Engineers who test chips on semi-automatic wafer probe stations need one control board between the host's motion-controller card and the station's amplifiers, encoders, switches, valves, joystick and tester. It lives in the electronics cabinet, is cabled with the power off and is touched only for service. A technician must read its state from the cabinet door, on the left. No external cable may leave on that side. Internal cabinet looms will be made to suit.

An emergency stop and a cover switch, each with two contacts that open, must drop the cabinet's motor contactor even if a logic part has failed. The cabinet stands by a clean room, so the board must not shed residue. Mass is not limited.

| Item | Target or limit |
|---|---|
| Volume | 100 a year |
| Cost, assembled and tested | €450 at most, without special tooling |
| Size over connectors and leads | 300 × 180 × 30 mm |
| Standoffs, M3.5, grounded, 9 mm faces | Near row at 0, 67.2, 150.7, 250.4 mm; far row 132.4 mm behind, at 0, 150.7, 250.4 mm |
| Supply | 24 V, 3.5 A at most |
| Loads | Rotation motor 1 A; eight coils of 50 mA; stepper drives 1.2 A together |
| Heat left in the cabinet | 5 W at most |
| Air | 0 to 50 °C, not condensing |
| States shown | At least 16 |
| D-subs, IEC 60807-3, 4-40 UNC screws | Tester plug 25 ways; joystick socket 37; probe plug 37 |
| Half-pitch D sockets, latched or 2-56 UNC cables | Controller 2 × 100 ways; auxiliary encoders 36; station 80 |
| USB 2.0 | B in, A out |

**Design reasoning**

**What the loads and cables ask for**

The motor side of the supply carries 1 + 8 × 0.05 + 1.2 = 2.6 A. Logic, lamp and stop loop add an estimated 0.35 A, so the total is about 2.95 A. The current is modest. The harder problem is the seven wide D connectors, which must share the edges with seven standoffs.

**Fitting seven D connectors between seven standoffs**

The D connectors' flanges are 53.0, 69.5 and 69.5 mm long for the D-subs, and 84.2, 84.2, 43.6 and 71.5 mm for the half-pitch sockets: 476 mm in all. Between the 9 mm standoff faces, the near edge offers 58.2, 74.5 and 90.7 mm and the far edge 141.7 and 90.7 mm: 456 mm. Two edges can't hold them, even on a board 300 mm long, because neither end then has room for the 43.6 mm flange beyond its standoff. The right edge has to work too.

- **Near:** tester, joystick, then motorised probe with USB B beside it.
- **Far:** a 100-way and the 36-way socket in the long bay, the other 100-way in the short one.
- **Right:** the 80-way station socket, USB A and the rotation motor's header.
- **Left:** no external cable. Twenty LEDs at 5.08 mm pitch stand 10 mm from this edge, the one nearest the door.

The outline follows from the standoffs. A margin of 6.8 mm round their centres gives 264 × 146 mm, and the 9 mm faces stay 2.3 mm inside the edge.

| Choice | Taken | Alternative, and why it loses |
|---|---|---|
| Division | One board | Separate power and signal boards need connectors between them and a second assembly batch, against the €450 |
| Copper | Four layers | On two layers, the wide supply areas and the signal tracks cut each other up |
| Chip parts | One side | Two sides need a second paste and reflow pass |
| 5 V logic supply | Switching converter | A linear regulator at an estimated 0.34 A loses (24 − 5) × 0.34 = 6.5 W, over the 5 W limit by itself |
| Stop switches | Contacts in the coil circuit | Read by logic alone, one stuck gate could hold the contactor in |

**Carrying 2.6 A without crossing the signals**

Tracks and ground pours take the outer layers, supplies the first inner layer and ground the second. The motor supply area is drawn 7.8 mm wide at its narrowest point between the inlet and the drives.

Power enters through a ten-way header with 4.2 mm pitch, rated 9 A a way. Two ways share the motor current, 1.3 A each. The stepper drives use a sixteen-way header of the same family. The rotation motor has a six-way header with 3.0 mm pitch, rated 5 A.

**Driving the rotation motor in still air**

An H-bridge rated 55 V and 3 A drives the motor. With about 0.33 Ω in each of two conducting switches, it loses 1² × 0.66 = 0.7 W in them at 1 A. I leave off a heat sink and stand the chip upright. It reaches 21 mm from the board's face, inside the height limit, and takes less area than lying flat. Hot switches and the chip's own supply add to that loss, so its temperature in 50 °C air must be worked out before release. If it passes the chip's limit, the tab needs a heat sink. A 100 µF capacitor buffers its supply.

**Stopping when the logic can't be trusted**

Both emergency-stop contacts and both cover contacts carry the contactor coil's 24 V in series. Opening any one drops the contactor without a gate being involved. Each contact has its own two-way header. All four headers are alike, and since the contacts are in series, the stop still works with plugs swapped. The two rows' latches face apart, so a finger can reach them.

A second channel gathers amplifier faults, overloads, a stalled motor and low supplies into a latch. The latch opens the other end of the coil and removes the enables.

**Holding the cables**

The D-sub flanges stand just outside the near edge, with their shells reaching 6.3 mm beyond it. Split board locks locate the shells while they are soldered. Six hexagon posts take the 4-40 cable screws.

The half-pitch sockets carry latch rails and 2-56 posts, so both kinds of cable lock. These eight posts are 3.6 mm across flats, and their corners pass about 0.5 mm from the latch rail. A nut driver doesn't fit there, so the posts have a screwdriver slot.

**Materials and processes at 100 a year**

This volume and the ban on special tooling rule out any connector or housing of our own. Only the bare board is made to our drawing.

| Piece | Material | Process | What it asks |
|---|---|---|---|
| Board | FR4 | Etched, laminated, drilled, plated, routed | Round holes, straight outline |
| D-subs | PBT-GF30; steel DC01 shells; brass C260 pins or phosphor bronze sockets | Bought | Standard hole patterns, mouths at the edge |
| Half-pitch sockets | PBT-GF30; zinc shells; phosphor bronze contacts | Bought | Four staggered rows of holes |
| USB sockets | PBT-GF30; brass C260 shells; phosphor bronze contacts | Bought | Holes for shell legs |
| Headers | PA6; brass C260 pins | Bought | Room for latches |
| Bridge, filter capacitors | Cast epoxy; copper leads, with PVC sleeves on one capacitor | Bought | Leaded holes |
| Bulk capacitor | Aluminium 1050-H14, PVC sleeve | Bought | Two holes |
| Jack posts | Free-cutting steel 11SMnPb30, nickel | Bought, turned | Access for a driver or a slot |

The board is 1.6 mm thick. Tails 2.9 mm long then stand 1.3 mm out of the solder side, enough for a fillet. Soldered holes are about 0.1 to 0.3 mm over the diagonal or diameter of their leads.

**Order of assembly**

1. Make the bare board and test it for opens and shorts.
2. Paste, place and reflow the chip parts on the component side.
3. Insert the leaded parts, low ones before tall ones, and solder their tails from below.
4. Wash off the flux, so that no residue sheds near the clean room, then dry and inspect.
5. Screw in the fourteen posts with thread lock, after the wash.
6. Test under power and bag.

**Check against the brief**

| Target | Verdict |
|---|---|
| 100 a year | Met: one drawn piece, the rest bought |
| €450, no special tooling | Not costed. One board, one reflow side and catalogue connectors serve it; board, parts, assembly and test must be priced before release |
| 300 × 180 × 30 mm | Met: 268.3 × 157.6 × 23.9 mm over shells, bridge and tails; 269.3 mm long once the station socket is moved outward |
| Seven standoffs | Met: 4.0 mm holes on the given centres, with grounded rings of 9.5 mm |
| Supply 3.5 A | Estimated 2.95 A; to be tested |
| Loads | Header and bridge ratings exceed them; copper, bridge and coil-driver temperatures to be tested at 50 °C |
| Heat 5 W | Estimated 4 W with every driver working; to be tested |
| 0 to 50 °C | To be tested |
| 16 states | Met in number: 20 LEDs; reading them from the door to be tested |
| D-subs and USB | Met by type and ways; fit of the USB B cable to be tested, as that mouth sits 0.5 mm behind the board edge; if the plug touches, the socket must move out |
| Half-pitch sockets | Met by type and ways; fit of the station cable to be tested once its socket is moved outward |
| Stop with failed logic | To be tested by inserting faults |
| No residue | To be tested after washing |

The stop chain is not a certified safety circuit. People will trust it near moving axes, so before release it must be brought to the performance level (ISO 13849-1) that the station's risk assessment sets. That need is missed. Still to be worked out are the level itself, whether one contactor is enough, as a welded one keeps the motors live with every stop contact open, and how a short across a contact's leads is found before the next stop. The model doesn't have that change yet: it still has the uncertified chain.

Weak spots still open:
- Amplifier faults are ignored for about 1.7 s after a reset, while the amplifiers start. The other inputs act throughout. The risk assessment must allow this gap, or the time must be shortened.
- The tester port is not isolated, so tester and station share a ground. The buyer has yet to say whether the testers allow that; if not, the port needs isolators.
- A stop removes the valves' supply. The chuck's vacuum valve must therefore be open at rest, or the wafer is released. We must ask the buyer which type is fitted; one that closes at rest has to be changed.
- The station socket's flange sits 0.7 mm behind the board edge. A cable hood more than 9.6 mm high could touch the board before it seats. The socket must move 1 mm outward, to stand 0.3 mm proud like those on the far edge; the model doesn't show this yet.

design.py (build123d, millimetres) builds the pieces and their assembly, and ends with product, the parts list, where each made piece names the folder of its shop programs. Its other words: joins: how the copies of a body hold; order: each copy with the way it comes from, and how far; show: about six seconds of the product at work; stands: false if it is held, hung or bolted down; mounted: what a wall, door or bench holds; part_of: the larger machine; yearly: how many are made in a year; spec: the ratings, loads, sizes and flows of such a product.

FILE: design.py
from functools import cache
from math import radians, tan

from build123d import *


# Board
BOARD_LENGTH, BOARD_WIDTH = 264, 146
BOARD_THICK = 1.6
MOUNT_HOLE, MOUNT_RING, MOUNT_INSET = 4, 9.5, 6.8
MOUNT_MIDDLE, MOUNT_EXTRA = 157.5, 74
MOUNTS = [(x, y) for y in (MOUNT_INSET, BOARD_WIDTH - MOUNT_INSET)
          for x in (MOUNT_INSET, MOUNT_MIDDLE, BOARD_LENGTH - MOUNT_INSET)] + [(MOUNT_EXTRA, MOUNT_INSET)]
TAIL = 2.9  # length of all solder tails
LOCK_SLIT = 0.6  # between the prongs of a board lock
GRID, POST = 2.54, 0.64  # pitch and square pin of the small headers

# D-subs: IEC 60807-3, shells 3 and 4
DSUB_CENTRES = {25: 47.04, 37: 63.5}
DSUB_MOUTH, DSUB_MOUTH_HIGH = {25: 38.96, 37: 55.42}, 8.36
DSUB_SLOPE, DSUB_CORNER, DSUB_PLAY = 10, 2.6, 0.25
DSUB_PITCH, DSUB_ROWS, DSUB_PIN, DSUB_TAIL = 2.77, 2.84, 1, 0.6
DSUB_HIGH, DSUB_EAR, DSUB_NOSE, DSUB_SHEET = 12.5, 3, 5.9, 0.4
DSUB_FRONT, DSUB_BACK, DSUB_WALL = 9.12, 3.2, 2.6
DSUB_HOOD, DSUB_HOOD_INSET, DSUB_SKIN = 10.5, 4.5, 1
DSUB_LOCK, DSUB_BRACKET, DSUB_RIVET, DSUB_RIVET_LONG = 3, 4.6, 4.2, 5.5
DSUB_DIMPLES, DIMPLE_PITCH, DIMPLE = {25: 8, 37: 12}, 3.8, 2.2
DSUB_THREAD = (2.85, 0.635)  # 4-40 UNC
DSUB_POST, POST_FLOOR = (4.75, 4.8, 5), 1  # across flats, length, stud; solid under the tapped hole

# Half-pitch D sockets (1.27 mm pin and socket, as for SCSI-2)
HALF_PITCH, HALF_ROWS, HALF_TAIL_ROWS, HALF_LAST_ROW, HALF_WIRE = 1.27, 2.54, 1.905, 1, 0.4
HALF_NOSE, HALF_NOSE_HIGH, HALF_NOSE_OVER, HALF_SLOPE, HALF_CORNER, HALF_SHEET = 5, 5.6, 2.1, 15, 1.1, 0.3
HALF_HIGH, HALF_FRONT, HALF_FLANGE, HALF_HOOD, HALF_FOOT = 9.6, 7.8, 1.2, 8.4, 3
HALF_BACK, HALF_CHEEK, HALF_CAVITY, HALF_PLATE = 3.2, 1.3, 0.8, 1
HALF_LATCH_OVER, HALF_LOCK_OVER, HALF_END_OVER = 4.8, 8, 11  # beyond the end contacts
HALF_HOLE, HALF_LOCK_HOLE, HALF_LOCK = 0.8, 2.8, 2.6
HALF_LATCH, HALF_BARB, HALF_WINDOW = (1.2, 4.2, 5), (0.3, 1), 2.2  # rail; its lead-in, proud and long; the latch's window
HALF_THREAD = (2.18, 0.454)  # 2-56 UNC
HALF_POST = (3.6, 4, 3.5)
HALF_POST_SLOT = (0.6, 0.8)  # for a screwdriver, as the latch rail leaves no room for a nut driver

# USB 2.0 sockets, series A and B
USB_FRONT, USB_ROW, USB_SHEET, USB_DEEP, USB_TAIL = 10.3, 2.71, 0.3, 8.9, 0.5
USB_LEG = 2.1
USB_A_MOUTH, USB_A_TONGUE, USB_A_AXIS, USB_A_LONG, USB_A_LEGS = (12.5, 5.12), (11.1, 1.84), 4, 14, 13.14
USB_A_TONGUE_RISE, USB_A_FINGER, USB_A_FINGERS = 1, (2, 7), 5.5
USB_A_PINS = [(x, USB_ROW) for x in (-3.5, -1, 1, 3.5)]
USB_B_MOUTH, USB_B_TONGUE, USB_B_BODY, USB_B_LEGS = (8.45, 7.78), (5.6, 3.2), (12, 16.4, 11), 12.04
USB_B_SHELL, USB_B_KEY = 12, 1.4
USB_B_PINS = [(1.25, USB_ROW + 2), (-1.25, USB_ROW + 2), (-1.25, USB_ROW), (1.25, USB_ROW)]

# Headers: 4.2 mm Mini-Fit Jr., 3.0 mm Micro-Fit and 2.54 mm KK and MTA-100 patterns (posts 7.5 long)
POWER_PITCH, POWER_TAIL_ROWS, POWER_PIN, POWER_TAIL = 4.2, 5.5, 1.14, 0.9
POWER_HIGH, POWER_RIM, POWER_CELL, POWER_DEEP, POWER_KEY = 12.8, 0.6, 3.7, 9.8, 0.9
POWER_RAMP = (3.4, 1.4, 3.4)  # latch ramp: wide, proud, long
MOTOR_PITCH, MOTOR_BODY, MOTOR_FRONT, MOTOR_CELL, MOTOR_DEEP = 3, (13.2, 9.9, 7.4), 10.4, 2.55, 7
MOTOR_PEG, MOTOR_PEG_AT, MOTOR_CHAMFER, MOTOR_RAMP = 2.9, 5.82, 1.5, (1.4, 1.2, 2.5)
MOTOR_KEY = 0.6
BOX_BODY, BOX_WALL, BOX_DEEP, BOX_KEY = (20.3, 8.9, 9), 1.15, 6.5, 4.5  # IEC 60603-13
AMP_WIDE, AMP_BASE, AMP_POST_HIGH, AMP_HIGH, AMP_WALL, AMP_RAMP = 5.8, 2.5, 10, 10, 1, (7.6, 0.5, 2)
JUMPER_WIDE, JUMPER_BASE, JUMPER_HIGH = 3.4, 3.2, 9

# Motor bridge (TO-220-11), electrolytic and filter capacitors
BRIDGE_WIDE, BRIDGE_THICK, BRIDGE_TAB, BRIDGE_BACK = 20, 4.5, 1.6, 7
BRIDGE_SEAT, BRIDGE_CASE, BRIDGE_HIGH = 3.5, 10.7, 21
BRIDGE_HOLE, BRIDGE_HOLE_AT, BRIDGE_CHAMFER = 3.8, 18.2, 2
BRIDGE_PITCH, BRIDGE_ROWS, BRIDGE_LEAD, BRIDGE_KNEE = 1.7, 5.08, (0.9, 0.4), 2.5
BRIDGE_DRILL = 1.2
CAN, CAN_HIGH, CAN_LEADS, SLEEVE, SLEEVE_LIP, LEAD = 8, 12, 3.5, 0.2, 1, 0.5
BEAD, BEAD_LEADS, BEAD_REACH, BEAD_AXIS = (4.2, 3.6, 2.6), 7.5, 9, 3.5
BEAD_ENTRY, LEAD_SLEEVE = 0.8, (1.8, 5.5)

# Places: from the left edge, from the D-sub edge, turn. At turn 0 a mouth faces the far edge.
FAR_ROW, AMP_ROW, JUMPER_COLUMN = 138.5, 119.3, 9.2
LOOP_COLUMNS, LOOP_ROWS = (97.2, 107), (28, 51)  # the rows' latches face apart, for a finger
PLACE = {
    "wafer axes": (55.7, FAR_ROW, 0), "aux encoders": (129, FAR_ROW, 0), "probe axes": (206.8, FAR_ROW, 0),
    "station": (255.5, 93.2, 90),
    "tester": (40.8, DSUB_FRONT, 180), "joystick": (114.9, DSUB_FRONT, 180), "probe": (198.5, DSUB_FRONT, 180),
    "usb b": (245, 10.8, 180), "usb a": (254.2, 27.5, 90), "motor": (254, 45.5, 90),
    "steppers": (220.1, 23.8, 180), "power": (154.3, 95.5, 180), "panel": (144, 39.4, 0),
    "stop 1": (LOOP_COLUMNS[1], LOOP_ROWS[0], 180), "stop 2": (LOOP_COLUMNS[0], LOOP_ROWS[0], 180),
    "cover 1": (LOOP_COLUMNS[0], LOOP_ROWS[1], 0), "cover 2": (LOOP_COLUMNS[1], LOOP_ROWS[1], 0),
    "amp X": (166.4, AMP_ROW, 180), "amp Y": (184.2, AMP_ROW, 180),
    "reset": (JUMPER_COLUMN, 18.9, 0), "rearm": (JUMPER_COLUMN, 22.7, 0),
    "bridge": (234.5, 42.5, 0), "bulk": (204.6, 43, 0),
    "filter X": (79, 118, -10), "filter Y": (79.5, 111, 60),
}


def column(x, y, pitch=0, count=1, turn=0):
    return [(x, y + i * pitch, turn) for i in range(count)]


# Parts that the board machine places, test holes and fiducials
CHIP_AT = {
    "tester in": (45.6, 26.8), "tester out": (72, 40.7), "blinker": (47, 43.3), "monitor": (43.5, 61.2),
    "timers": (63, 61.2), "loops in": (86, 61.2), "lamps 1": (54.2, 85.5), "lamps 2": (33.6, 81.8),
    "lamps 3": (32.8, 98), "chain": (77.5, 85.5), "latches": (99, 85.5), "loads": (70.2, 113.3),
    "overload": (86.4, 112.5), "enables 1": (117, 79.5), "enables 2": (191, 26), "wheels 1": (121.8, 118.4),
    "wheels 2": (136.6, 118.4), "stick": (128.3, 22.7), "buttons": (121.8, 44.6), "stall": (169.5, 26.6),
    "probe steps": (206.6, 71.6), "lift steps": (228, 88), "sensors": (234, 106.5), "outputs": (228.6, 125.2),
    "stepper sinks": (233.5, 57.4), "valve sinks": (233.5, 71.3), "10 V": (214.4, 43), "2.5 V": (124.4, 91.5),
    "5 V": (127.3, 62),
    "usb guard": (246.2, 27.5),
}
CONVERTER_HIGH, ARRAY_HIGH = 8.7, 0.6
LED_COLUMN, TESTER_COLUMN = (27.7, 5.08, 20), (17.5, 4.5, 10)  # first, pitch, count
SMALL_AT = {
    "leds": column(10, *LED_COLUMN, 180), "led resistors": column(5, *LED_COLUMN),
    "tester pull-ups": column(22.5, *TESTER_COLUMN), "tester series": column(30.3, *TESTER_COLUMN),
    "loop": column(114, 43.3, turn=90) + column(84, 27.2, 4, 3) + column(90, 44),
    "chain inputs": column(110.4, 64.4, turn=180) + column(103.6, 64.4, turn=180),
    "blinker": column(55, 47.7, 3.5, 2) + column(40, 49.2, 3.5, 2), "timers": column(69, 48, 3.5, 2) + column(77, 55.7, 3.5, 2),
    "monitor": column(51.2, 69.5, 3.5, 2) + column(26.6, 69.5, 3.5, 2), "cool": column(93.3, 71.4, 3.5, 2),
    "trip": column(123.4, 95.1, turn=180) + column(86, 100) + column(96.2, 104.2), "loads": column(94, 121.7, 9.8, 2),
    "heat": column(245.3, 124, 4.3, 2), "homes": column(115, 128, 3.5, 2) + column(150.8, 131.5),
    "wheels": column(110.5, 96.3, 3.5, 3) + column(130.6, 74.4, 4.7, 2) + column(141, 65.4, turn=90)
              + column(137.3, 48.3, turn=90) + column(126.2, 102),
    "buttons": column(151, 18.8, 3.3, 3) + column(157, 18.8, 3.3, 3),
    "panel": column(158.8, 41.7) + column(153, 48.3, turn=90) + column(157.7, 59),
    "stall": column(166.8, 34.2, 3.5, 3) + column(175.2, 34.2, 3.5, 4),
    "sensors": column(176.2, 93) + column(184.4, 101.5) + column(239.6, 92.4, turn=180) + column(184.4, 108, turn=90),
    "ports": column(245.3, 132.6) + column(176.2, 101.5, 6.5, 2),
    "inlet": column(169.7, 88, -5, 3, 180) + column(163, 73),
    "coil": column(141, 57.8, turn=270),
    "encoder supply": column(156, 14.5, turn=270) + column(245.3, 119.7) + column(155.4, 116.4),
    "rails": column(71.2, 15) + column(69.7, 29.4) + column(213.8, 33.6, turn=270),
    "test holes": column(76.2, 17, 3.7, 2) + column(30.4, 111.5, 3.55, 4) + column(14.5, 129.2, 3.7, 2)
                  + column(102.6, 120.8) + column(102.6, 126.3, 3.7, 2),
    "fiducials": column(16, 16.5) + column(21, 127) + column(253.5, 132),  # for the placing machine
}
SMALL_AT |= {  # branch fuses, guards and filters
    "bridge": column(222.6, 42.5, turn=90) + column(246.4, 42.5, turn=90) + column(240, 48.5),
    "idle": column(62, 69.5, 3.5, 2) + column(108.8, 79.6, turn=180) + column(191.2, 36, turn=90),
    "valve fuses": column(248.8, 53.4, 2.8, 4),
    "port monitor": column(256, 55) + column(38, 69.5, 3.5, 2) + column(182.5, 37.7, 3.5, 2), "lamp": column(150, 64, turn=270),
    "chain filters": column(74, 69.5, 3.5, 2) + column(80.5, 69.5, 3.5, 2) + column(87, 69.5, 3.5, 2),
    "stick guards": column(113.2, 21.6) + column(120, 21.6) + column(138.5, 18.8, 3.3, 4),
    "button guards": column(121.2, 34.8, turn=270) + column(128, 34.8, turn=270),
    "wheel guards": column(111.2, 118.4) + column(147.2, 118.4, turn=180),
    "sensor pull-ups": column(246, 92.4, turn=180), "home guards": column(44, 104, turn=180),
    "motor monitor": column(217.5, 56, 3.5, 2), "brake": column(217.5, 72, 3.5, 2),
    "end of test": column(36.5, 17.5) + column(100, 71.4, 3.5, 2),
    "wake": column(65.6, 85.6) + column(68, 69.5, 3.5, 2) + column(44.6, 69.5, 3.5, 3),
}

# Bare areas in the ground pour of the solder side
BARE_AREAS = [
    [(2, 2), (2, 26), (10, 18), (10, 38), (18, 46), (18, 14), (53, 14), (53, 88), (67, 74), (71, 78), (71, 85),
     (76, 85), (76, 62), (84, 62), (84, 46), (79, 41), (79, 2)],
    [(92, 145), (200, 145), (180, 125), (180, 24), (166, 10), (152, 24), (152, 56), (172, 76), (158, 90), (141, 90),
     (141, 134), (120, 134), (114, 128), (114, 13), (104, 23), (104, 82), (96, 90), (96, 120), (92, 124)],
    [(121, 93), (128, 93), (128, 76), (141, 63), (141, 43), (150, 34), (150, 2), (126, 2), (132, 14), (132, 66), (121, 66)],
    [(230, 134), (238, 134), (244, 141), (244, 126), (241, 102), (247, 96), (245, 32), (240, 27), (230, 30), (237, 60),
     (237, 127)],
]
# Supply planes, and the pours at the inlet and the regulator
PLANES = {
    "+24V_MOT": [(167, 51.5), (198, 51.5), (198, 38), (210, 38), (210, 54), (226, 54), (226, 23), (248, 23), (248, 71),
                 (240, 71), (240, 66), (208, 66), (208, 61.5), (188, 61.5), (178, 71.5), (178, 91), (167, 91)],
    "+24V": [(66, 37), (116, 37), (116, 51.5), (166.5, 51.5), (166.5, 76), (159, 76), (159, 57.5), (112, 57.5), (112, 41), (66, 41)],
    "+5V_HOST": [(14, 135), (106, 135), (106, 126), (151, 126), (151, 110), (162, 110), (172, 100), (178, 100), (178, 130),
                 (250, 130), (250, BOARD_WIDTH), (14, BOARD_WIDTH)],
}
INLET_POUR, FUSED_POUR, HEAT_POUR = (160.4, 86, 169.3, 101.5), (170.2, 80.5, 177, 90.5), (209.5, 36.3, 220.5, 44)

UP = (Align.CENTER, Align.CENTER, Align.MIN)
REARWARD = (Align.CENTER, Align.MIN, Align.MIN)
SOLDER_SIDE_UP = Location((0, 0, BRIDGE_HIGH + BOARD_THICK), (180, 0, 0))


def seat(name):
    """A part's origin on the component side of the board. Its mouth faces its own -y."""
    x, y, turn = PLACE[name]
    return Location((x, -y, BOARD_THICK), (0, 0, turn))


def face_plane(front, height):
    """The plane across a mouth, with its normal pointing outward."""
    return Plane((0, -front, height), x_dir=(1, 0, 0), z_dir=(0, -1, 0))


def grid(pitch, count, gap=0, rows=1):
    return [((i - (count - 1) / 2) * pitch, ((rows - 1) / 2 - j) * gap) for j in range(rows) for i in range(count)]


def stagger(pitch, ways, gap):
    return [(x, side * gap / 2) for side in (1, -1) for x, _ in grid(pitch, (ways + side) // 2)]


def half_width(ways, over):
    return (ways // 2 - 1) * HALF_PITCH + 2 * over


def half_pins(ways):
    """Tails in the order of their numbers: each row of contacts spreads into two rows of holes."""
    return [(-x, HALF_LAST_ROW - (2 * row + i % 2) * HALF_TAIL_ROWS)
            for row in (0, 1) for i, (x, _) in enumerate(grid(HALF_PITCH, ways // 2))]


def half_locks(ways):
    return grid(half_width(ways, HALF_LOCK_OVER), 2)


DSUBS = {"tester": 25, "joystick": 37, "probe": 37}
HALVES = {"wafer axes": 100, "probe axes": 100, "aux encoders": 36, "station": 80}
LOOPS = ("stop 1", "stop 2", "cover 1", "cover 2")
POWERS = {"steppers": 8, "power": 5} | dict.fromkeys(LOOPS, 1)  # columns of two ways
AMPS, JUMPERS, FILTERS = ("amp X", "amp Y"), ("reset", "rearm"), ("filter X", "filter Y")
MOTOR_PINS, BOX_PINS = grid(MOTOR_PITCH, 3, MOTOR_PITCH, 2), grid(GRID, 5, GRID, 2)
AMP_PINS, JUMPER_PINS = grid(GRID, 5), grid(GRID, 2)
BRIDGE_PINS = stagger(2 * BRIDGE_PITCH, 11, -BRIDGE_ROWS)
HOLES = [  # part, diameter, pattern
    *[(n, 1, stagger(DSUB_PITCH, ways, DSUB_ROWS)) for n, ways in DSUBS.items()],
    *[(n, 3.2, grid(DSUB_CENTRES[ways], 2)) for n, ways in DSUBS.items()],
    *[(n, HALF_HOLE, half_pins(ways)) for n, ways in HALVES.items()],
    *[(n, HALF_LOCK_HOLE, half_locks(ways)) for n, ways in HALVES.items()],
    *[(n, 1.4, grid(POWER_PITCH, columns, POWER_TAIL_ROWS, 2)) for n, columns in POWERS.items()],
    *[(n, 1.2, AMP_PINS) for n in AMPS], *[(n, 1, JUMPER_PINS) for n in JUMPERS],
    *[(n, 0.8, grid(BEAD_LEADS, 2)) for n in FILTERS],
    ("usb a", 0.95, USB_A_PINS), ("usb a", 2.3, grid(USB_A_LEGS, 2)),
    ("usb b", 0.95, USB_B_PINS), ("usb b", 2.3, grid(USB_B_LEGS, 2)),
    ("motor", 1, MOTOR_PINS), ("motor", 3, [(0, -MOTOR_PEG_AT)]),
    ("panel", 1, BOX_PINS), ("bridge", BRIDGE_DRILL, BRIDGE_PINS), ("bulk", 0.8, grid(CAN_LEADS, 2)),
]


def make_board():
    with BuildPart() as board:
        with BuildSketch():
            Rectangle(BOARD_LENGTH, BOARD_WIDTH, align=(Align.MIN, Align.MAX))
            with Locations([(x, -y) for x, y in MOUNTS]):
                Circle(MOUNT_HOLE / 2, mode=Mode.SUBTRACT)
            for name, d, pattern in HOLES:
                with Locations(Pos(Z=-BOARD_THICK) * seat(name)), Locations(pattern):
                    Circle(d / 2, mode=Mode.SUBTRACT)
        extrude(amount=BOARD_THICK)
    return board.part


def d_shape(width, height, slope, corner, grow=0):
    """The keyed outline of a D connector; width is taken over its rounded corners."""
    cut_off = corner * (1 / tan(radians(45 - slope / 2)) - 1)
    with BuildSketch() as outline:
        Trapezoid(width + 2 * cut_off, height, 90 - slope, rotation=180)
        fillet(outline.vertices(), corner)
        if grow:
            offset(amount=grow)
    return outline.sketch


def dsub_shape(ways, grow):
    return d_shape(DSUB_MOUTH[ways], DSUB_MOUTH_HIGH, DSUB_SLOPE, DSUB_CORNER, grow)


def half_shape(ways, grow):
    return d_shape(half_width(ways, HALF_NOSE_OVER), HALF_NOSE_HIGH, HALF_SLOPE, HALF_CORNER, grow)


def bent_contacts(ends, wire, front):
    """Square wires that rise from their holes at (x, y) to the height z, then run forward."""
    with BuildPart() as contacts:
        for y, z in sorted({end[1:] for end in ends}):
            with Locations([(end[0], 0) for end in ends if end[1:] == (y, z)]):
                with Locations((0, y, -TAIL)):
                    Box(wire, wire, TAIL + z + wire / 2, align=UP)
                with Locations((0, -front, z - wire / 2)):
                    Box(wire, front + y, wire, align=REARWARD)
    return contacts.part


def ramp(wide, proud, long):
    """A latch ramp on a wall that faces -y; its lead-in begins at z = 0."""
    with BuildPart() as catch:
        with BuildSketch(Plane.YZ):
            Polygon((0, 0), (-proud, -long), (0, -long), align=None)
        extrude(amount=wide / 2, both=True)
    return catch.part


@cache
def make_dsub_contacts(ways, plug):
    pins, face = stagger(DSUB_PITCH, ways, DSUB_ROWS), face_plane(DSUB_FRONT, DSUB_HIGH / 2)
    with BuildPart() as contacts:
        add(bent_contacts([(x, y, DSUB_HIGH / 2 + y) for x, y in pins], DSUB_TAIL, DSUB_FRONT))
        with Locations(face), Locations(pins):
            Cylinder(DSUB_PIN / 2 + (0 if plug else DSUB_SHEET), DSUB_NOSE - DSUB_SHEET, align=UP)
        if plug:
            chamfer(contacts.edges().group_by(Axis.Y)[0], DSUB_PIN / 4)
        else:
            with Locations(face.offset(DSUB_SHEET)), Locations(pins):
                Cylinder(DSUB_PIN / 2, DSUB_NOSE, align=UP, mode=Mode.SUBTRACT)
    return contacts.part


def make_dsub_shell(ways, plug):
    """Flange and drawn shell, with the threaded rivets and board locks that ground them."""
    face, ends = face_plane(DSUB_FRONT, DSUB_HIGH / 2), grid(DSUB_CENTRES[ways], 2)
    outside = DSUB_SHEET if plug else -DSUB_PLAY
    with BuildPart() as shell:
        with BuildSketch(face):
            RectangleRounded(DSUB_CENTRES[ways] + 2 * DSUB_EAR, DSUB_HIGH, 1)
        extrude(amount=DSUB_SHEET)
        for grow, mode in (outside, Mode.ADD), (outside - DSUB_SHEET, Mode.SUBTRACT):
            extrude(face * dsub_shape(ways, grow), DSUB_SHEET + DSUB_NOSE, mode=mode)
        for side in (1, -1) if plug else ():
            middle = (0, -DSUB_FRONT - DSUB_SHEET - DSUB_NOSE / 2, DSUB_HIGH / 2 + side * (DSUB_MOUTH_HIGH + DSUB_SHEET) / 2)
            with Locations(Plane(middle, (1, 0, 0), (0, 0, side))), Locations(grid(DIMPLE_PITCH, DSUB_DIMPLES[ways])):
                with Locations((0, 0, -DSUB_SHEET)):
                    Cone(DIMPLE / 4, DIMPLE / 2, DSUB_PLAY, align=UP)
                Cone(DIMPLE / 2 - DSUB_PLAY, DIMPLE / 2, DSUB_PLAY, align=UP, mode=Mode.SUBTRACT)
        with Locations(face.offset(-DSUB_RIVET_LONG)), Locations(ends):
            Cylinder(DSUB_RIVET / 2, DSUB_RIVET_LONG, align=UP)
        with Locations(ends):
            with Locations((0, DSUB_WALL - DSUB_FRONT, DSUB_WALL)):
                Box(DSUB_BRACKET, DSUB_SHEET, DSUB_HIGH / 2, align=REARWARD)
                Box(DSUB_BRACKET, DSUB_FRONT, DSUB_SHEET, align=REARWARD)
            with Locations((0, 0, -TAIL)):
                Cylinder(DSUB_LOCK / 2, TAIL + DSUB_WALL, align=UP)
                Box(LOCK_SLIT, DSUB_LOCK, TAIL, align=UP, mode=Mode.SUBTRACT)
        with Locations(face), Locations(ends):
            Hole(DSUB_THREAD[0] / 2)
    return shell.part


def make_dsub_insulator(ways, plug):
    face, length = face_plane(DSUB_FRONT, DSUB_HIGH / 2), DSUB_CENTRES[ways] + 2 * DSUB_EAR
    hood = DSUB_CENTRES[ways] - 2 * DSUB_HOOD_INSET
    with BuildPart() as body:
        with Locations((0, -DSUB_FRONT)):
            Box(length, DSUB_WALL, DSUB_HIGH, align=REARWARD)
            Box(length, DSUB_FRONT + DSUB_BACK, DSUB_WALL, align=REARWARD)
            Box(hood, DSUB_FRONT + DSUB_BACK, DSUB_HOOD, align=REARWARD)
        if not plug:
            extrude(face * dsub_shape(ways, -DSUB_PLAY - DSUB_SHEET), DSUB_SHEET + DSUB_NOSE)
            with Locations(face), Locations(stagger(DSUB_PITCH, ways, DSUB_ROWS)):
                Cylinder(DSUB_PIN / 2 + DSUB_SHEET, DSUB_SHEET + DSUB_NOSE, align=UP, mode=Mode.SUBTRACT)
        with Locations((0, DSUB_WALL - DSUB_FRONT, DSUB_SKIN)):  # the hood is hollow round the bent tails
            Box(hood - 2 * DSUB_SKIN, DSUB_FRONT + DSUB_BACK - DSUB_WALL - DSUB_SKIN, DSUB_HOOD - 2 * DSUB_SKIN,
                align=REARWARD, mode=Mode.SUBTRACT)
        with Locations((0, DSUB_ROWS / 2)), Locations(grid(DSUB_PITCH, ways // 2 + 1)):  # comb for the rear tails
            Box(DSUB_PIN, DSUB_BACK, DSUB_WALL, align=REARWARD, mode=Mode.SUBTRACT)
        with Locations(face), Locations(grid(DSUB_CENTRES[ways], 2)):
            Hole(DSUB_RIVET / 2)
        with Locations(grid(DSUB_CENTRES[ways], 2)):
            Hole(DSUB_LOCK / 2)
        add(make_dsub_contacts(ways, plug), mode=Mode.SUBTRACT)
    return body.part


def make_jack_post(flats, length, stud, thread, slot=None):
    with BuildPart() as post:
        Cylinder(flats * 0.6, length, align=UP)
        chamfer(post.edges().filter_by(GeomType.CIRCLE), flats / 8)
        with BuildSketch():
            RegularPolygon(flats / 2, 6, major_radius=False)
        extrude(amount=length, mode=Mode.INTERSECT)
        with Locations((0, 0, -stud)):
            Cylinder(thread / 2, stud, align=UP)
        with Locations((0, 0, length)):
            Hole(thread / 2, length - POST_FLOOR)
            if slot:
                Box(2 * flats, slot[0], 2 * slot[1], mode=Mode.SUBTRACT)
    return post.part


@cache
def make_half_contacts(ways):
    ends = [(x, y, (HALF_HIGH + (HALF_ROWS if i < ways // 2 else -HALF_ROWS)) / 2) for i, (x, y) in enumerate(half_pins(ways))]
    return bent_contacts(ends, HALF_WIRE, HALF_FRONT + 1)


def make_half_frame(ways):
    """Flange, shell, hood, latch rails, feet and board locks."""
    face, locks = face_plane(HALF_FRONT, HALF_HIGH / 2), half_locks(ways)
    hood_long = HALF_FRONT + HALF_LAST_ROW - 3 * HALF_TAIL_ROWS
    thick, high, long = HALF_LATCH
    with BuildPart() as frame:
        with Locations((0, -HALF_FRONT)):
            Box(half_width(ways, HALF_END_OVER), HALF_FLANGE, HALF_HIGH, align=REARWARD)
            Box(half_width(ways, HALF_END_OVER), HALF_FRONT + HALF_BACK, HALF_FOOT, align=REARWARD)
            Box(half_width(ways, HALF_LATCH_OVER), hood_long, HALF_HOOD, align=REARWARD)
        with Locations((0, HALF_FLANGE - HALF_FRONT)):
            Box(half_width(ways, HALF_CHEEK), HALF_FRONT + HALF_BACK, HALF_HOOD - HALF_FLANGE, align=REARWARD, mode=Mode.SUBTRACT)
        extrude(face * half_shape(ways, 0), HALF_NOSE)
        extrude(face.offset(-HALF_FLANGE) * half_shape(ways, -HALF_SHEET), HALF_FLANGE + HALF_NOSE, mode=Mode.SUBTRACT)
        with Locations(face), Locations(grid(half_width(ways, HALF_LATCH_OVER), 2)):
            Box(*HALF_LATCH, align=UP)
            with Locations((0, 0, long - HALF_BARB[1] - HALF_WINDOW)):
                Box(thick, HALF_WINDOW, HALF_WINDOW, align=UP, mode=Mode.SUBTRACT)
        for side in 1, -1:
            tip = (side * (half_width(ways, HALF_LATCH_OVER) + thick) / 2, 0, long)
            add(face * Location(tip, (0, 0, side * 90)) * ramp(high, *HALF_BARB))
        with Locations(face.offset(-HALF_POST[2])), Locations(locks):
            Cylinder(HALF_THREAD[0], HALF_POST[2], align=UP)
            Cylinder(HALF_THREAD[0] / 2, HALF_POST[2], align=UP, mode=Mode.SUBTRACT)
        with Locations(locks):
            with Locations((0, 0, -TAIL)):
                Cylinder(HALF_LOCK / 2, TAIL, align=UP)
                Box(LOCK_SLIT, HALF_LOCK, TAIL, align=UP, mode=Mode.SUBTRACT)
            with Locations((0, 0, HALF_FOOT)):
                Hole(HALF_THREAD[0] / 2, HALF_FOOT - HALF_WIRE)
    return frame.part


def make_half_insert(ways):
    face, width = face_plane(HALF_FRONT, HALF_HIGH / 2), half_width(ways, HALF_CHEEK)
    with BuildPart() as insert:
        extrude(face.offset(-HALF_FLANGE) * half_shape(ways, -HALF_SHEET), HALF_FLANGE + HALF_NOSE)
        with Locations((0, HALF_FLANGE - HALF_FRONT)):
            Box(width, HALF_FRONT - HALF_FLANGE + HALF_BACK, HALF_PLATE, align=REARWARD)
            Box(width, HALF_PLATE, HALF_HOOD - HALF_FLANGE, align=REARWARD)
        with Locations(face), Locations(grid(HALF_PITCH, ways // 2, HALF_ROWS, 2)):
            Box(HALF_CAVITY, HALF_CAVITY, HALF_NOSE, align=UP, mode=Mode.SUBTRACT)
        add(make_half_contacts(ways), mode=Mode.SUBTRACT)
    return insert.part


def make_usb_a_contacts():
    under_tongue = USB_A_AXIS + USB_A_TONGUE_RISE - USB_A_TONGUE[1] / 2
    return bent_contacts([(x, y, under_tongue) for x, y in USB_A_PINS], USB_TAIL, USB_DEEP)


def make_usb_a_shell():
    face, (wide, high) = face_plane(USB_FRONT, USB_A_AXIS), USB_A_MOUTH
    with BuildPart() as shell:
        with BuildSketch(face):
            RectangleRounded(wide + 2 * USB_SHEET, high + 2 * USB_SHEET, 2 * USB_SHEET)
            Rectangle(wide, high, mode=Mode.SUBTRACT)
        extrude(amount=-USB_FRONT - USB_LEG)
        with BuildSketch(Plane((0, 2 - USB_FRONT, USB_A_AXIS))):  # two lanced spring fingers
            with Locations(grid(USB_A_FINGERS, 2)):
                Rectangle(USB_A_FINGER[0] + 2 * USB_TAIL, USB_A_FINGER[1], align=REARWARD[:2])
                with Locations((0, USB_TAIL)):
                    Rectangle(*USB_A_FINGER, align=REARWARD[:2], mode=Mode.SUBTRACT)
        extrude(amount=high, mode=Mode.SUBTRACT)
        with Locations((0, 0, -TAIL)), Locations(grid(USB_A_LEGS, 2)):
            Box(USB_SHEET, USB_LEG, TAIL + USB_A_AXIS, align=UP)
    return shell.part


def make_usb_a_insulator():
    floor = face_plane(USB_FRONT - USB_DEEP, USB_A_AXIS)
    with BuildPart() as body:
        with Locations((0, USB_DEEP - USB_FRONT)):
            Box(USB_A_MOUTH[0], USB_A_LONG - USB_DEEP, USB_A_AXIS + USB_A_MOUTH[1] / 2, align=REARWARD)
        with Locations(floor), Locations((0, USB_A_TONGUE_RISE)):
            Box(*USB_A_TONGUE, USB_DEEP - USB_SHEET, align=UP)
        add([make_usb_a_shell(), make_usb_a_contacts()], mode=Mode.SUBTRACT)
    return body.part


def make_usb_b_contacts():
    ends = [(x, y, (USB_B_BODY[2] + USB_B_TONGUE[1] * (1 if y > USB_ROW else -1)) / 2) for x, y in USB_B_PINS]
    return bent_contacts(ends, USB_TAIL, USB_DEEP)


def make_usb_b_shell():
    wide, _, high = USB_B_BODY
    with BuildPart() as shell:
        with BuildSketch(face_plane(USB_FRONT, high / 2)):
            RectangleRounded(wide, high, 2 * USB_SHEET)
            Rectangle(wide - 2 * USB_SHEET, high - 2 * USB_SHEET, mode=Mode.SUBTRACT)
        extrude(amount=-USB_B_SHELL)
        with Locations((0, 0, -TAIL)), Locations(grid(USB_B_LEGS, 2)):
            Box(USB_SHEET, USB_LEG, TAIL + high / 2, align=UP)
    return shell.part


def make_usb_b_insulator():
    wide, long, high = USB_B_BODY
    face = face_plane(USB_FRONT, high / 2)
    with BuildPart() as body:
        with Locations(face.offset(-long)):
            Box(wide - 2 * USB_SHEET, high - 2 * USB_SHEET, long, align=UP)
        with BuildSketch(face) as mouth:
            Rectangle(*USB_B_MOUTH)
            chamfer(mouth.vertices().group_by(Axis.Y)[-1], USB_B_KEY)
            Rectangle(*USB_B_TONGUE, mode=Mode.SUBTRACT)
        extrude(amount=-USB_DEEP, mode=Mode.SUBTRACT)
        add(make_usb_b_contacts(), mode=Mode.SUBTRACT)
    return body.part


def make_posts(pattern, height):
    with BuildPart() as posts:
        with Locations((0, 0, -TAIL)), Locations(pattern):
            Box(POST, POST, TAIL + height, align=UP)
        chamfer(posts.edges().group_by(Axis.Z)[-1], POST / 4)
    return posts.part


def make_power_pins(columns):
    with BuildPart() as pins:
        with Locations(grid(POWER_PITCH, columns, POWER_PITCH, 2)):
            Box(POWER_PIN, POWER_PIN, POWER_DEEP, align=UP)
        chamfer(pins.edges().group_by(Axis.Z)[-1], POWER_PIN / 4)
        with Locations((0, 0, -TAIL)), Locations(grid(POWER_PITCH, columns, POWER_TAIL_ROWS, 2)):
            Box(POWER_TAIL, POWER_TAIL, TAIL + POWER_PIN, align=UP)
    return pins.part


def keyed_cell(size, key):
    with BuildSketch() as cell:
        Rectangle(size, size)
        chamfer(cell.vertices().group_by(Axis.Y)[-1], key)
    return cell.sketch


def make_power_housing(columns):
    cells, wide = grid(POWER_PITCH, columns, POWER_PITCH, 2), 2 * (POWER_PITCH + POWER_RIM)
    keyed = keyed_cell(POWER_CELL, POWER_KEY)
    with BuildPart() as housing:
        Box(columns * POWER_PITCH + 2 * POWER_RIM, wide, POWER_HIGH, align=UP)
        with BuildSketch(Plane.XY.offset(POWER_HIGH)):
            with Locations(cells):
                add(keyed)
            with Locations([c for i, c in enumerate(cells) if ((i % columns + 1) // 2 + i // columns) % 2 == 0]):
                Rectangle(POWER_CELL, POWER_CELL)
        extrude(amount=-POWER_DEEP, mode=Mode.SUBTRACT)
        add(Pos(0, -wide / 2, POWER_HIGH - 1) * ramp(*POWER_RAMP))
        add(make_power_pins(columns), mode=Mode.SUBTRACT)
    return housing.part


def make_motor_pins():
    return bent_contacts([(x, y, MOTOR_BODY[2] / 2 + y) for x, y in MOTOR_PINS], POST, MOTOR_FRONT - 2)


def make_motor_housing():
    face, keyed = face_plane(MOTOR_FRONT, MOTOR_BODY[2] / 2), keyed_cell(MOTOR_CELL, MOTOR_KEY)
    with BuildPart() as housing:
        with Locations((0, -MOTOR_FRONT)):
            Box(*MOTOR_BODY, align=REARWARD)
        chamfer(housing.edges().filter_by(Axis.Z).group_by(Axis.Y)[0], MOTOR_CHAMFER)
        with BuildSketch(face), Locations(MOTOR_PINS):
            add(keyed, rotation=180)
        extrude(amount=-MOTOR_DEEP, mode=Mode.SUBTRACT)
        add(face * Location((0, MOTOR_BODY[2] / 2, -1), (0, 0, 180)) * ramp(*MOTOR_RAMP))
        with Locations((0, -MOTOR_PEG_AT, -TAIL)):
            Cylinder(MOTOR_PEG / 2, TAIL, align=UP)
        add(make_motor_pins(), mode=Mode.SUBTRACT)
    return housing.part


def make_box_housing():
    long, wide, high = BOX_BODY
    with BuildPart() as housing:
        Box(long, wide, high, align=UP)
        with BuildSketch(Plane.XY.offset(high)):
            Rectangle(long - 2 * BOX_WALL, wide - 2 * BOX_WALL)
            Rectangle(BOX_KEY, wide, align=(Align.CENTER, Align.MAX))
        extrude(amount=-BOX_DEEP, mode=Mode.SUBTRACT)
        add(make_posts(BOX_PINS, high), mode=Mode.SUBTRACT)
    return housing.part


def make_amp_housing():
    with BuildPart() as housing:
        Box(len(AMP_PINS) * GRID, AMP_WIDE, AMP_BASE, align=UP)
        with Locations((0, -AMP_WIDE / 2)):
            Box((len(AMP_PINS) - 1) * GRID, AMP_WALL, AMP_HIGH, align=REARWARD)
        add(Location((0, AMP_WALL - AMP_WIDE / 2, AMP_HIGH), (0, 0, 180)) * ramp(*AMP_RAMP))
        add(make_posts(AMP_PINS, AMP_POST_HIGH), mode=Mode.SUBTRACT)
    return housing.part


def make_jumper_housing():
    with BuildPart() as housing:
        Box(len(JUMPER_PINS) * GRID, JUMPER_WIDE, JUMPER_BASE, align=UP)
        add(make_posts(JUMPER_PINS, JUMPER_HIGH), mode=Mode.SUBTRACT)
    return housing.part


def make_bridge_leads():
    """Tab and leads; the odd leads are cranked forward."""
    wide, thick = BRIDGE_LEAD
    with BuildPart() as leads:
        with BuildSketch(face_plane(-BRIDGE_BACK, BRIDGE_SEAT)) as tab:
            Rectangle(BRIDGE_WIDE, BRIDGE_HIGH - BRIDGE_SEAT, align=REARWARD[:2])
            chamfer(tab.vertices().group_by(Axis.Y)[-1], BRIDGE_CHAMFER)
            with Locations((0, BRIDGE_HOLE_AT - BRIDGE_SEAT)):
                Circle(BRIDGE_HOLE / 2, mode=Mode.SUBTRACT)
        extrude(amount=BRIDGE_TAB)
        with Locations([(x, y, -TAIL) for x, y in BRIDGE_PINS]):
            Box(wide, thick, TAIL + BRIDGE_KNEE, align=UP)
        with Locations([(x, 0, BRIDGE_KNEE) for x, y in BRIDGE_PINS if y < 0]):
            Box(wide, BRIDGE_ROWS + thick, thick)
        with Locations([(x, BRIDGE_ROWS / 2, BRIDGE_KNEE) for x, _ in BRIDGE_PINS]):
            Box(wide, thick, BRIDGE_SEAT - BRIDGE_KNEE, align=UP)
    return leads.part


def make_bridge_case():
    with BuildPart() as case:
        with Locations((0, BRIDGE_BACK - BRIDGE_THICK, BRIDGE_SEAT)):
            Box(BRIDGE_WIDE, BRIDGE_THICK - BRIDGE_TAB, BRIDGE_CASE, align=REARWARD)
    return case.part


def make_can():
    with BuildPart() as can:
        Cylinder(CAN / 2 - SLEEVE, CAN_HIGH - SLEEVE, align=UP)
        fillet(can.edges().group_by(Axis.Z)[-1], 2 * SLEEVE)
        with Locations((0, 0, -TAIL)), Locations(grid(CAN_LEADS, 2)):
            Cylinder(LEAD / 2, TAIL, align=UP)
    return can.part


def make_sleeve():
    with BuildPart() as sleeve:
        Cylinder(CAN / 2, CAN_HIGH, align=UP)
        fillet(sleeve.edges().group_by(Axis.Z)[-1], 3 * SLEEVE)
        Hole(CAN / 2 - SLEEVE_LIP)
        add(make_can(), mode=Mode.SUBTRACT)
    return sleeve.part


def make_bead_leads():
    with BuildPart() as leads:
        with BuildLine():
            FilletPolyline((BEAD_LEADS / 2, 0, -TAIL), (BEAD_LEADS / 2, 0, BEAD_AXIS), (BEAD_ENTRY, -BEAD_REACH, BEAD_AXIS), radius=1)
        with BuildSketch(Plane((BEAD_LEADS / 2, 0, -TAIL))):
            Circle(LEAD / 2)
        sweep()
        mirror(about=Plane.YZ)
    return leads.part


def make_lead_sleeves():
    knee = Plane((BEAD_LEADS / 2, 0, BEAD_AXIS), z_dir=(BEAD_ENTRY - BEAD_LEADS / 2, -BEAD_REACH, 0))
    with BuildPart() as sleeves:
        with BuildSketch(knee.offset(1.2)):
            Circle(LEAD_SLEEVE[0] / 2)
            Circle(LEAD / 2, mode=Mode.SUBTRACT)
        extrude(amount=LEAD_SLEEVE[1])
        mirror(about=Plane.YZ)
    return sleeves.part


def make_bead():
    with BuildPart() as bead:
        with Locations((0, -BEAD_REACH, BEAD_AXIS)):
            Box(*BEAD)
        fillet(bead.edges(), 1)
        add(make_bead_leads(), mode=Mode.SUBTRACT)
    return bead.part


def at(name):
    return SOLDER_SIDE_UP * seat(name)


def copies(piece, names):
    return [at(name) * piece for name in names]


DSUB_POSTS = [at(name) * Location(face_plane(DSUB_FRONT + DSUB_SHEET, DSUB_HIGH / 2)) * Pos(end)
              for name, ways in DSUBS.items() for end in grid(DSUB_CENTRES[ways], 2)]
HALF_POSTS = [at(name) * Location(face_plane(HALF_FRONT, HALF_HIGH / 2)) * Pos(end)
              for name, ways in HALVES.items() for end in half_locks(ways)]
AXES = ("wafer axes", "probe axes")

if __name__ == "__main__":
    jack_post = make_jack_post(*DSUB_POST, DSUB_THREAD[0])
    small_post = make_jack_post(*HALF_POST, HALF_THREAD[0], HALF_POST_SLOT)
    assembly = Compound(children=[
        SOLDER_SIDE_UP * make_board(),  # Board-1
        at("tester") * make_dsub_insulator(25, True),  # Tester plug insulator-1
        at("tester") * make_dsub_shell(25, True),  # Tester plug shell-1
        at("tester") * make_dsub_contacts(25, True),  # Tester plug contacts-1
        at("joystick") * make_dsub_insulator(37, False),  # Joystick socket insulator-1
        at("joystick") * make_dsub_shell(37, False),  # Joystick socket shell-1
        at("joystick") * make_dsub_contacts(37, False),  # Joystick socket contacts-1
        at("probe") * make_dsub_insulator(37, True),  # Probe plug insulator-1
        at("probe") * make_dsub_shell(37, True),  # Probe plug shell-1
        at("probe") * make_dsub_contacts(37, True),  # Probe plug contacts-1
        *[place * jack_post for place in DSUB_POSTS],  # Jack post
        *copies(make_half_insert(100), AXES),  # Axes socket insulator
        *copies(make_half_frame(100), AXES),  # Axes socket shell
        *copies(make_half_contacts(100), AXES),  # Axes socket contacts
        at("aux encoders") * make_half_insert(36),  # Encoder socket insulator-1
        at("aux encoders") * make_half_frame(36),  # Encoder socket shell-1
        at("aux encoders") * make_half_contacts(36),  # Encoder socket contacts-1
        at("station") * make_half_insert(80),  # Station socket insulator-1
        at("station") * make_half_frame(80),  # Station socket shell-1
        at("station") * make_half_contacts(80),  # Station socket contacts-1
        *[place * small_post for place in HALF_POSTS],  # Small jack post
        at("usb a") * make_usb_a_insulator(),  # USB A socket insulator-1
        at("usb a") * make_usb_a_shell(),  # USB A socket shell-1
        at("usb a") * make_usb_a_contacts(),  # USB A socket contacts-1
        at("usb b") * make_usb_b_insulator(),  # USB B socket insulator-1
        at("usb b") * make_usb_b_shell(),  # USB B socket shell-1
        at("usb b") * make_usb_b_contacts(),  # USB B socket contacts-1
        at("steppers") * make_power_housing(POWERS["steppers"]),  # Stepper header housing-1
        at("steppers") * make_power_pins(POWERS["steppers"]),  # Stepper header pins-1
        at("power") * make_power_housing(POWERS["power"]),  # Power header housing-1
        at("power") * make_power_pins(POWERS["power"]),  # Power header pins-1
        *copies(make_power_housing(1), LOOPS),  # Two-way header housing
        *copies(make_power_pins(1), LOOPS),  # Two-way header pins
        at("motor") * make_motor_housing(),  # Angled header housing-1
        at("motor") * make_motor_pins(),  # Angled header pins-1
        at("panel") * make_box_housing(),  # Box header housing-1
        at("panel") * make_posts(BOX_PINS, BOX_BODY[2] - POST),  # Box header pins-1
        *copies(make_amp_housing(), AMPS),  # Amplifier header housing
        *copies(make_posts(AMP_PINS, AMP_POST_HIGH), AMPS),  # Amplifier header pins
        *copies(make_jumper_housing(), JUMPERS),  # Reset header housing
        *copies(make_posts(JUMPER_PINS, JUMPER_HIGH), JUMPERS),  # Reset header pins
        at("bridge") * make_bridge_case(),  # Bridge chip body-1
        at("bridge") * make_bridge_leads(),  # Bridge chip leads-1
        at("bulk") * make_sleeve(),  # Bulk capacitor sleeve-1
        at("bulk") * make_can(),  # Bulk capacitor can-1
        at("filter X") * make_bead(),  # Filter capacitor body-1
        at("filter X") * make_bead_leads(),  # Filter capacitor leads-1
        at("filter Y") * make_bead(),  # Sleeved capacitor body-1
        at("filter Y") * make_lead_sleeves(),  # Sleeved capacitor sleeves-1
        at("filter Y") * make_bead_leads(),  # Sleeved capacitor leads-1
    ])


def thread(size, male, start, end):
    return {"male": male, "d": size[0], "pitch": size[1], "from": start, "to": end}


def shielded(metal, size=None, ends=(), front=0, height=0, deep=0, contacts="phosphor bronze"):
    tapped = [thread(size, False, [x, -front, height], [x, deep - front, height]) for x, _ in ends]
    return {"insulator": {"material": "PBT-GF30", "finish": "black plastic"},
            "shell": {"material": metal, "finish": "nickel", "threads": tapped},
            "contacts": {"material": contacts, "finish": "tin"}}  # gilt where they mate


def dsub(ways, plug):
    return shielded("steel DC01", DSUB_THREAD, grid(DSUB_CENTRES[ways], 2), DSUB_FRONT + DSUB_SHEET, DSUB_HIGH / 2,
                    DSUB_SHEET + DSUB_RIVET_LONG, "brass C260" if plug else "phosphor bronze")


def half(ways):
    return shielded("zinc", HALF_THREAD, half_locks(ways), HALF_FRONT, HALF_HIGH / 2, HALF_POST[2])


def header(colour, plating="tin"):
    return {"housing": {"material": "PA6", "finish": f"{colour} plastic"}, "pins": {"material": "brass C260", "finish": plating}}


def leaded(colour):
    return {"body": {"material": "cast epoxy", "finish": f"{colour} plastic"}, "leads": {"material": "copper", "finish": "tin"}}


def screwed(sold, size, post):
    _, length, stud = post
    return {"bought": sold, "material": "free-cutting steel 11SMnPb30", "finish": "nickel",
            "threads": [thread(size, True, [0, 0, 0], [0, 0, -stud]), thread(size, False, [0, 0, length], [0, 0, POST_FLOOR])]}


AIR_CELSIUS = [0, 50]  # in the cabinet
NYLON, RED, YELLOW = "#f1e8d6", "#b9301f", "#f2b01e"
UNITS = {  # bought units, lowest first: count, name as sold, parts (the last, and a shell, are soldered)
    "Filter capacitor": (1, "ceramic capacitor 1 uF 50 V, radial", leaded(YELLOW)),
    "Sleeved capacitor": (1, "ceramic capacitor 1 uF 50 V, radial, sleeved leads",
                          {"sleeves": {"material": "PVC", "finish": "black plastic"}} | leaded(YELLOW)),
    "USB A socket": (1, "USB 2.0 A socket, right angle", shielded("brass C260")),
    "Angled header": (1, "header 2x3, 3.0 mm pitch, right angle, 5 A", header("black")),
    "Reset header": (2, "header 2 ways, 2.54 mm pitch, wide base", header(RED, "gold")),
    "Amplifier header": (2, "friction-lock header 5 ways, 2.54 mm pitch", header(RED, "gold")),
    "Box header": (1, "box header 2x5, 2.54 mm pitch", header("#d9cbb8", "gold")),
    "Axes socket": (2, "half-pitch D socket 100 ways, right angle, 1 A", half(100)),
    "Encoder socket": (1, "half-pitch D socket 36 ways, right angle, 1 A", half(36)),
    "Station socket": (1, "half-pitch D socket 80 ways, right angle, 1 A", half(80)),
    "USB B socket": (1, "USB 2.0 B socket, right angle", shielded("brass C260")),
    "Bulk capacitor": (1, "electrolytic capacitor 100 uF 50 V, 8 x 12",
                       {"sleeve": {"material": "PVC", "finish": "#4fb0d8 plastic"}, "can": {"material": "aluminium 1050-H14", "finish": "aluminium"}}),
    "Tester plug": (1, "D-sub plug 25 ways, right angle", dsub(25, True)),
    "Joystick socket": (1, "D-sub socket 37 ways, right angle", dsub(37, False)),
    "Probe plug": (1, "D-sub plug 37 ways, right angle", dsub(37, True)),
    "Two-way header": (4, "power header 2x1, 4.2 mm pitch, 9 A", header(NYLON)),
    "Power header": (1, "power header 2x5, 4.2 mm pitch, 9 A", header(NYLON)),
    "Stepper header": (1, "power header 2x8, 4.2 mm pitch, 9 A", header(NYLON)),
    "Bridge chip": (1, "H-bridge chip LMD18200, 55 V 3 A, TO-220-11", leaded("black")),
}
FITTED = [[f"{unit} {part}-{n + 1}" for part in parts] for unit, (count, _, parts) in UNITS.items() for n in range(count)]

product = {
    "name": "Probe station control board",
    "yearly": 100,
    "part_of": "wafer probe station",
    "pieces": {
        "Board": {"folder": "board", "material": "FR4", "finish": "green plastic"},
        **{f"{unit} {part}": {"bought": sold, **entry} for unit, (_, sold, parts) in UNITS.items() for part, entry in parts.items()},
        "Jack post": screwed("jack post 4-40 UNC, thread lock", DSUB_THREAD, DSUB_POST),
        "Small jack post": screwed("slotted jack post 2-56 UNC, thread lock", HALF_THREAD, HALF_POST),
    },
    "joins": [[part, "Board-1", "solder"] for parts in FITTED for part in parts if part == parts[-1] or " shell-" in part],
    "order": [{"put": ["Board-1"]},  # with its machine-placed parts; it is filled component side up, then turned over
              *[{"put": parts, "from": [0, 0, -1], "travel": 30} for parts in FITTED],
              *[{"put": [f"{name}-{n + 1}"], "from": [round(v) for v in place.z_axis.direction], "travel": 15}  # screwed in
                for name, places in (("Jack post", DSUB_POSTS), ("Small jack post", HALF_POSTS)) for n, place in enumerate(places)]],
    "show": [{"light": True, "seconds": 3}, {"light": False, "seconds": 1}, {"light": True, "seconds": 2}],
    "stands": False,
    "mounted": ["Board-1"],  # held only at its seven holes, by the cabinet's screws and standoffs
    "spec": {
        "volts": 24, "watts": 70,  # all but about 4 W passes on to motors and coils
        "grams": 280, "size": [268, 158, 24], "range_c": AIR_CELSIUS, "celsius": AIR_CELSIUS, "ambient": max(AIR_CELSIUS),
        "mates": [["Tester plug shell-1", "D-sub 25 plug"], ["Joystick socket shell-1", "D-sub 37 socket"],
                  ["Probe plug shell-1", "D-sub 37 plug"], ["Axes socket shell-1", "half-pitch D 100 socket"],
                  ["Axes socket shell-2", "half-pitch D 100 socket"], ["Encoder socket shell-1", "half-pitch D 36 socket"],
                  ["Station socket shell-1", "half-pitch D 80 socket"],
                  ["USB A socket shell-1", "USB A socket"], ["USB B socket shell-1", "USB B socket"]],
    },
}
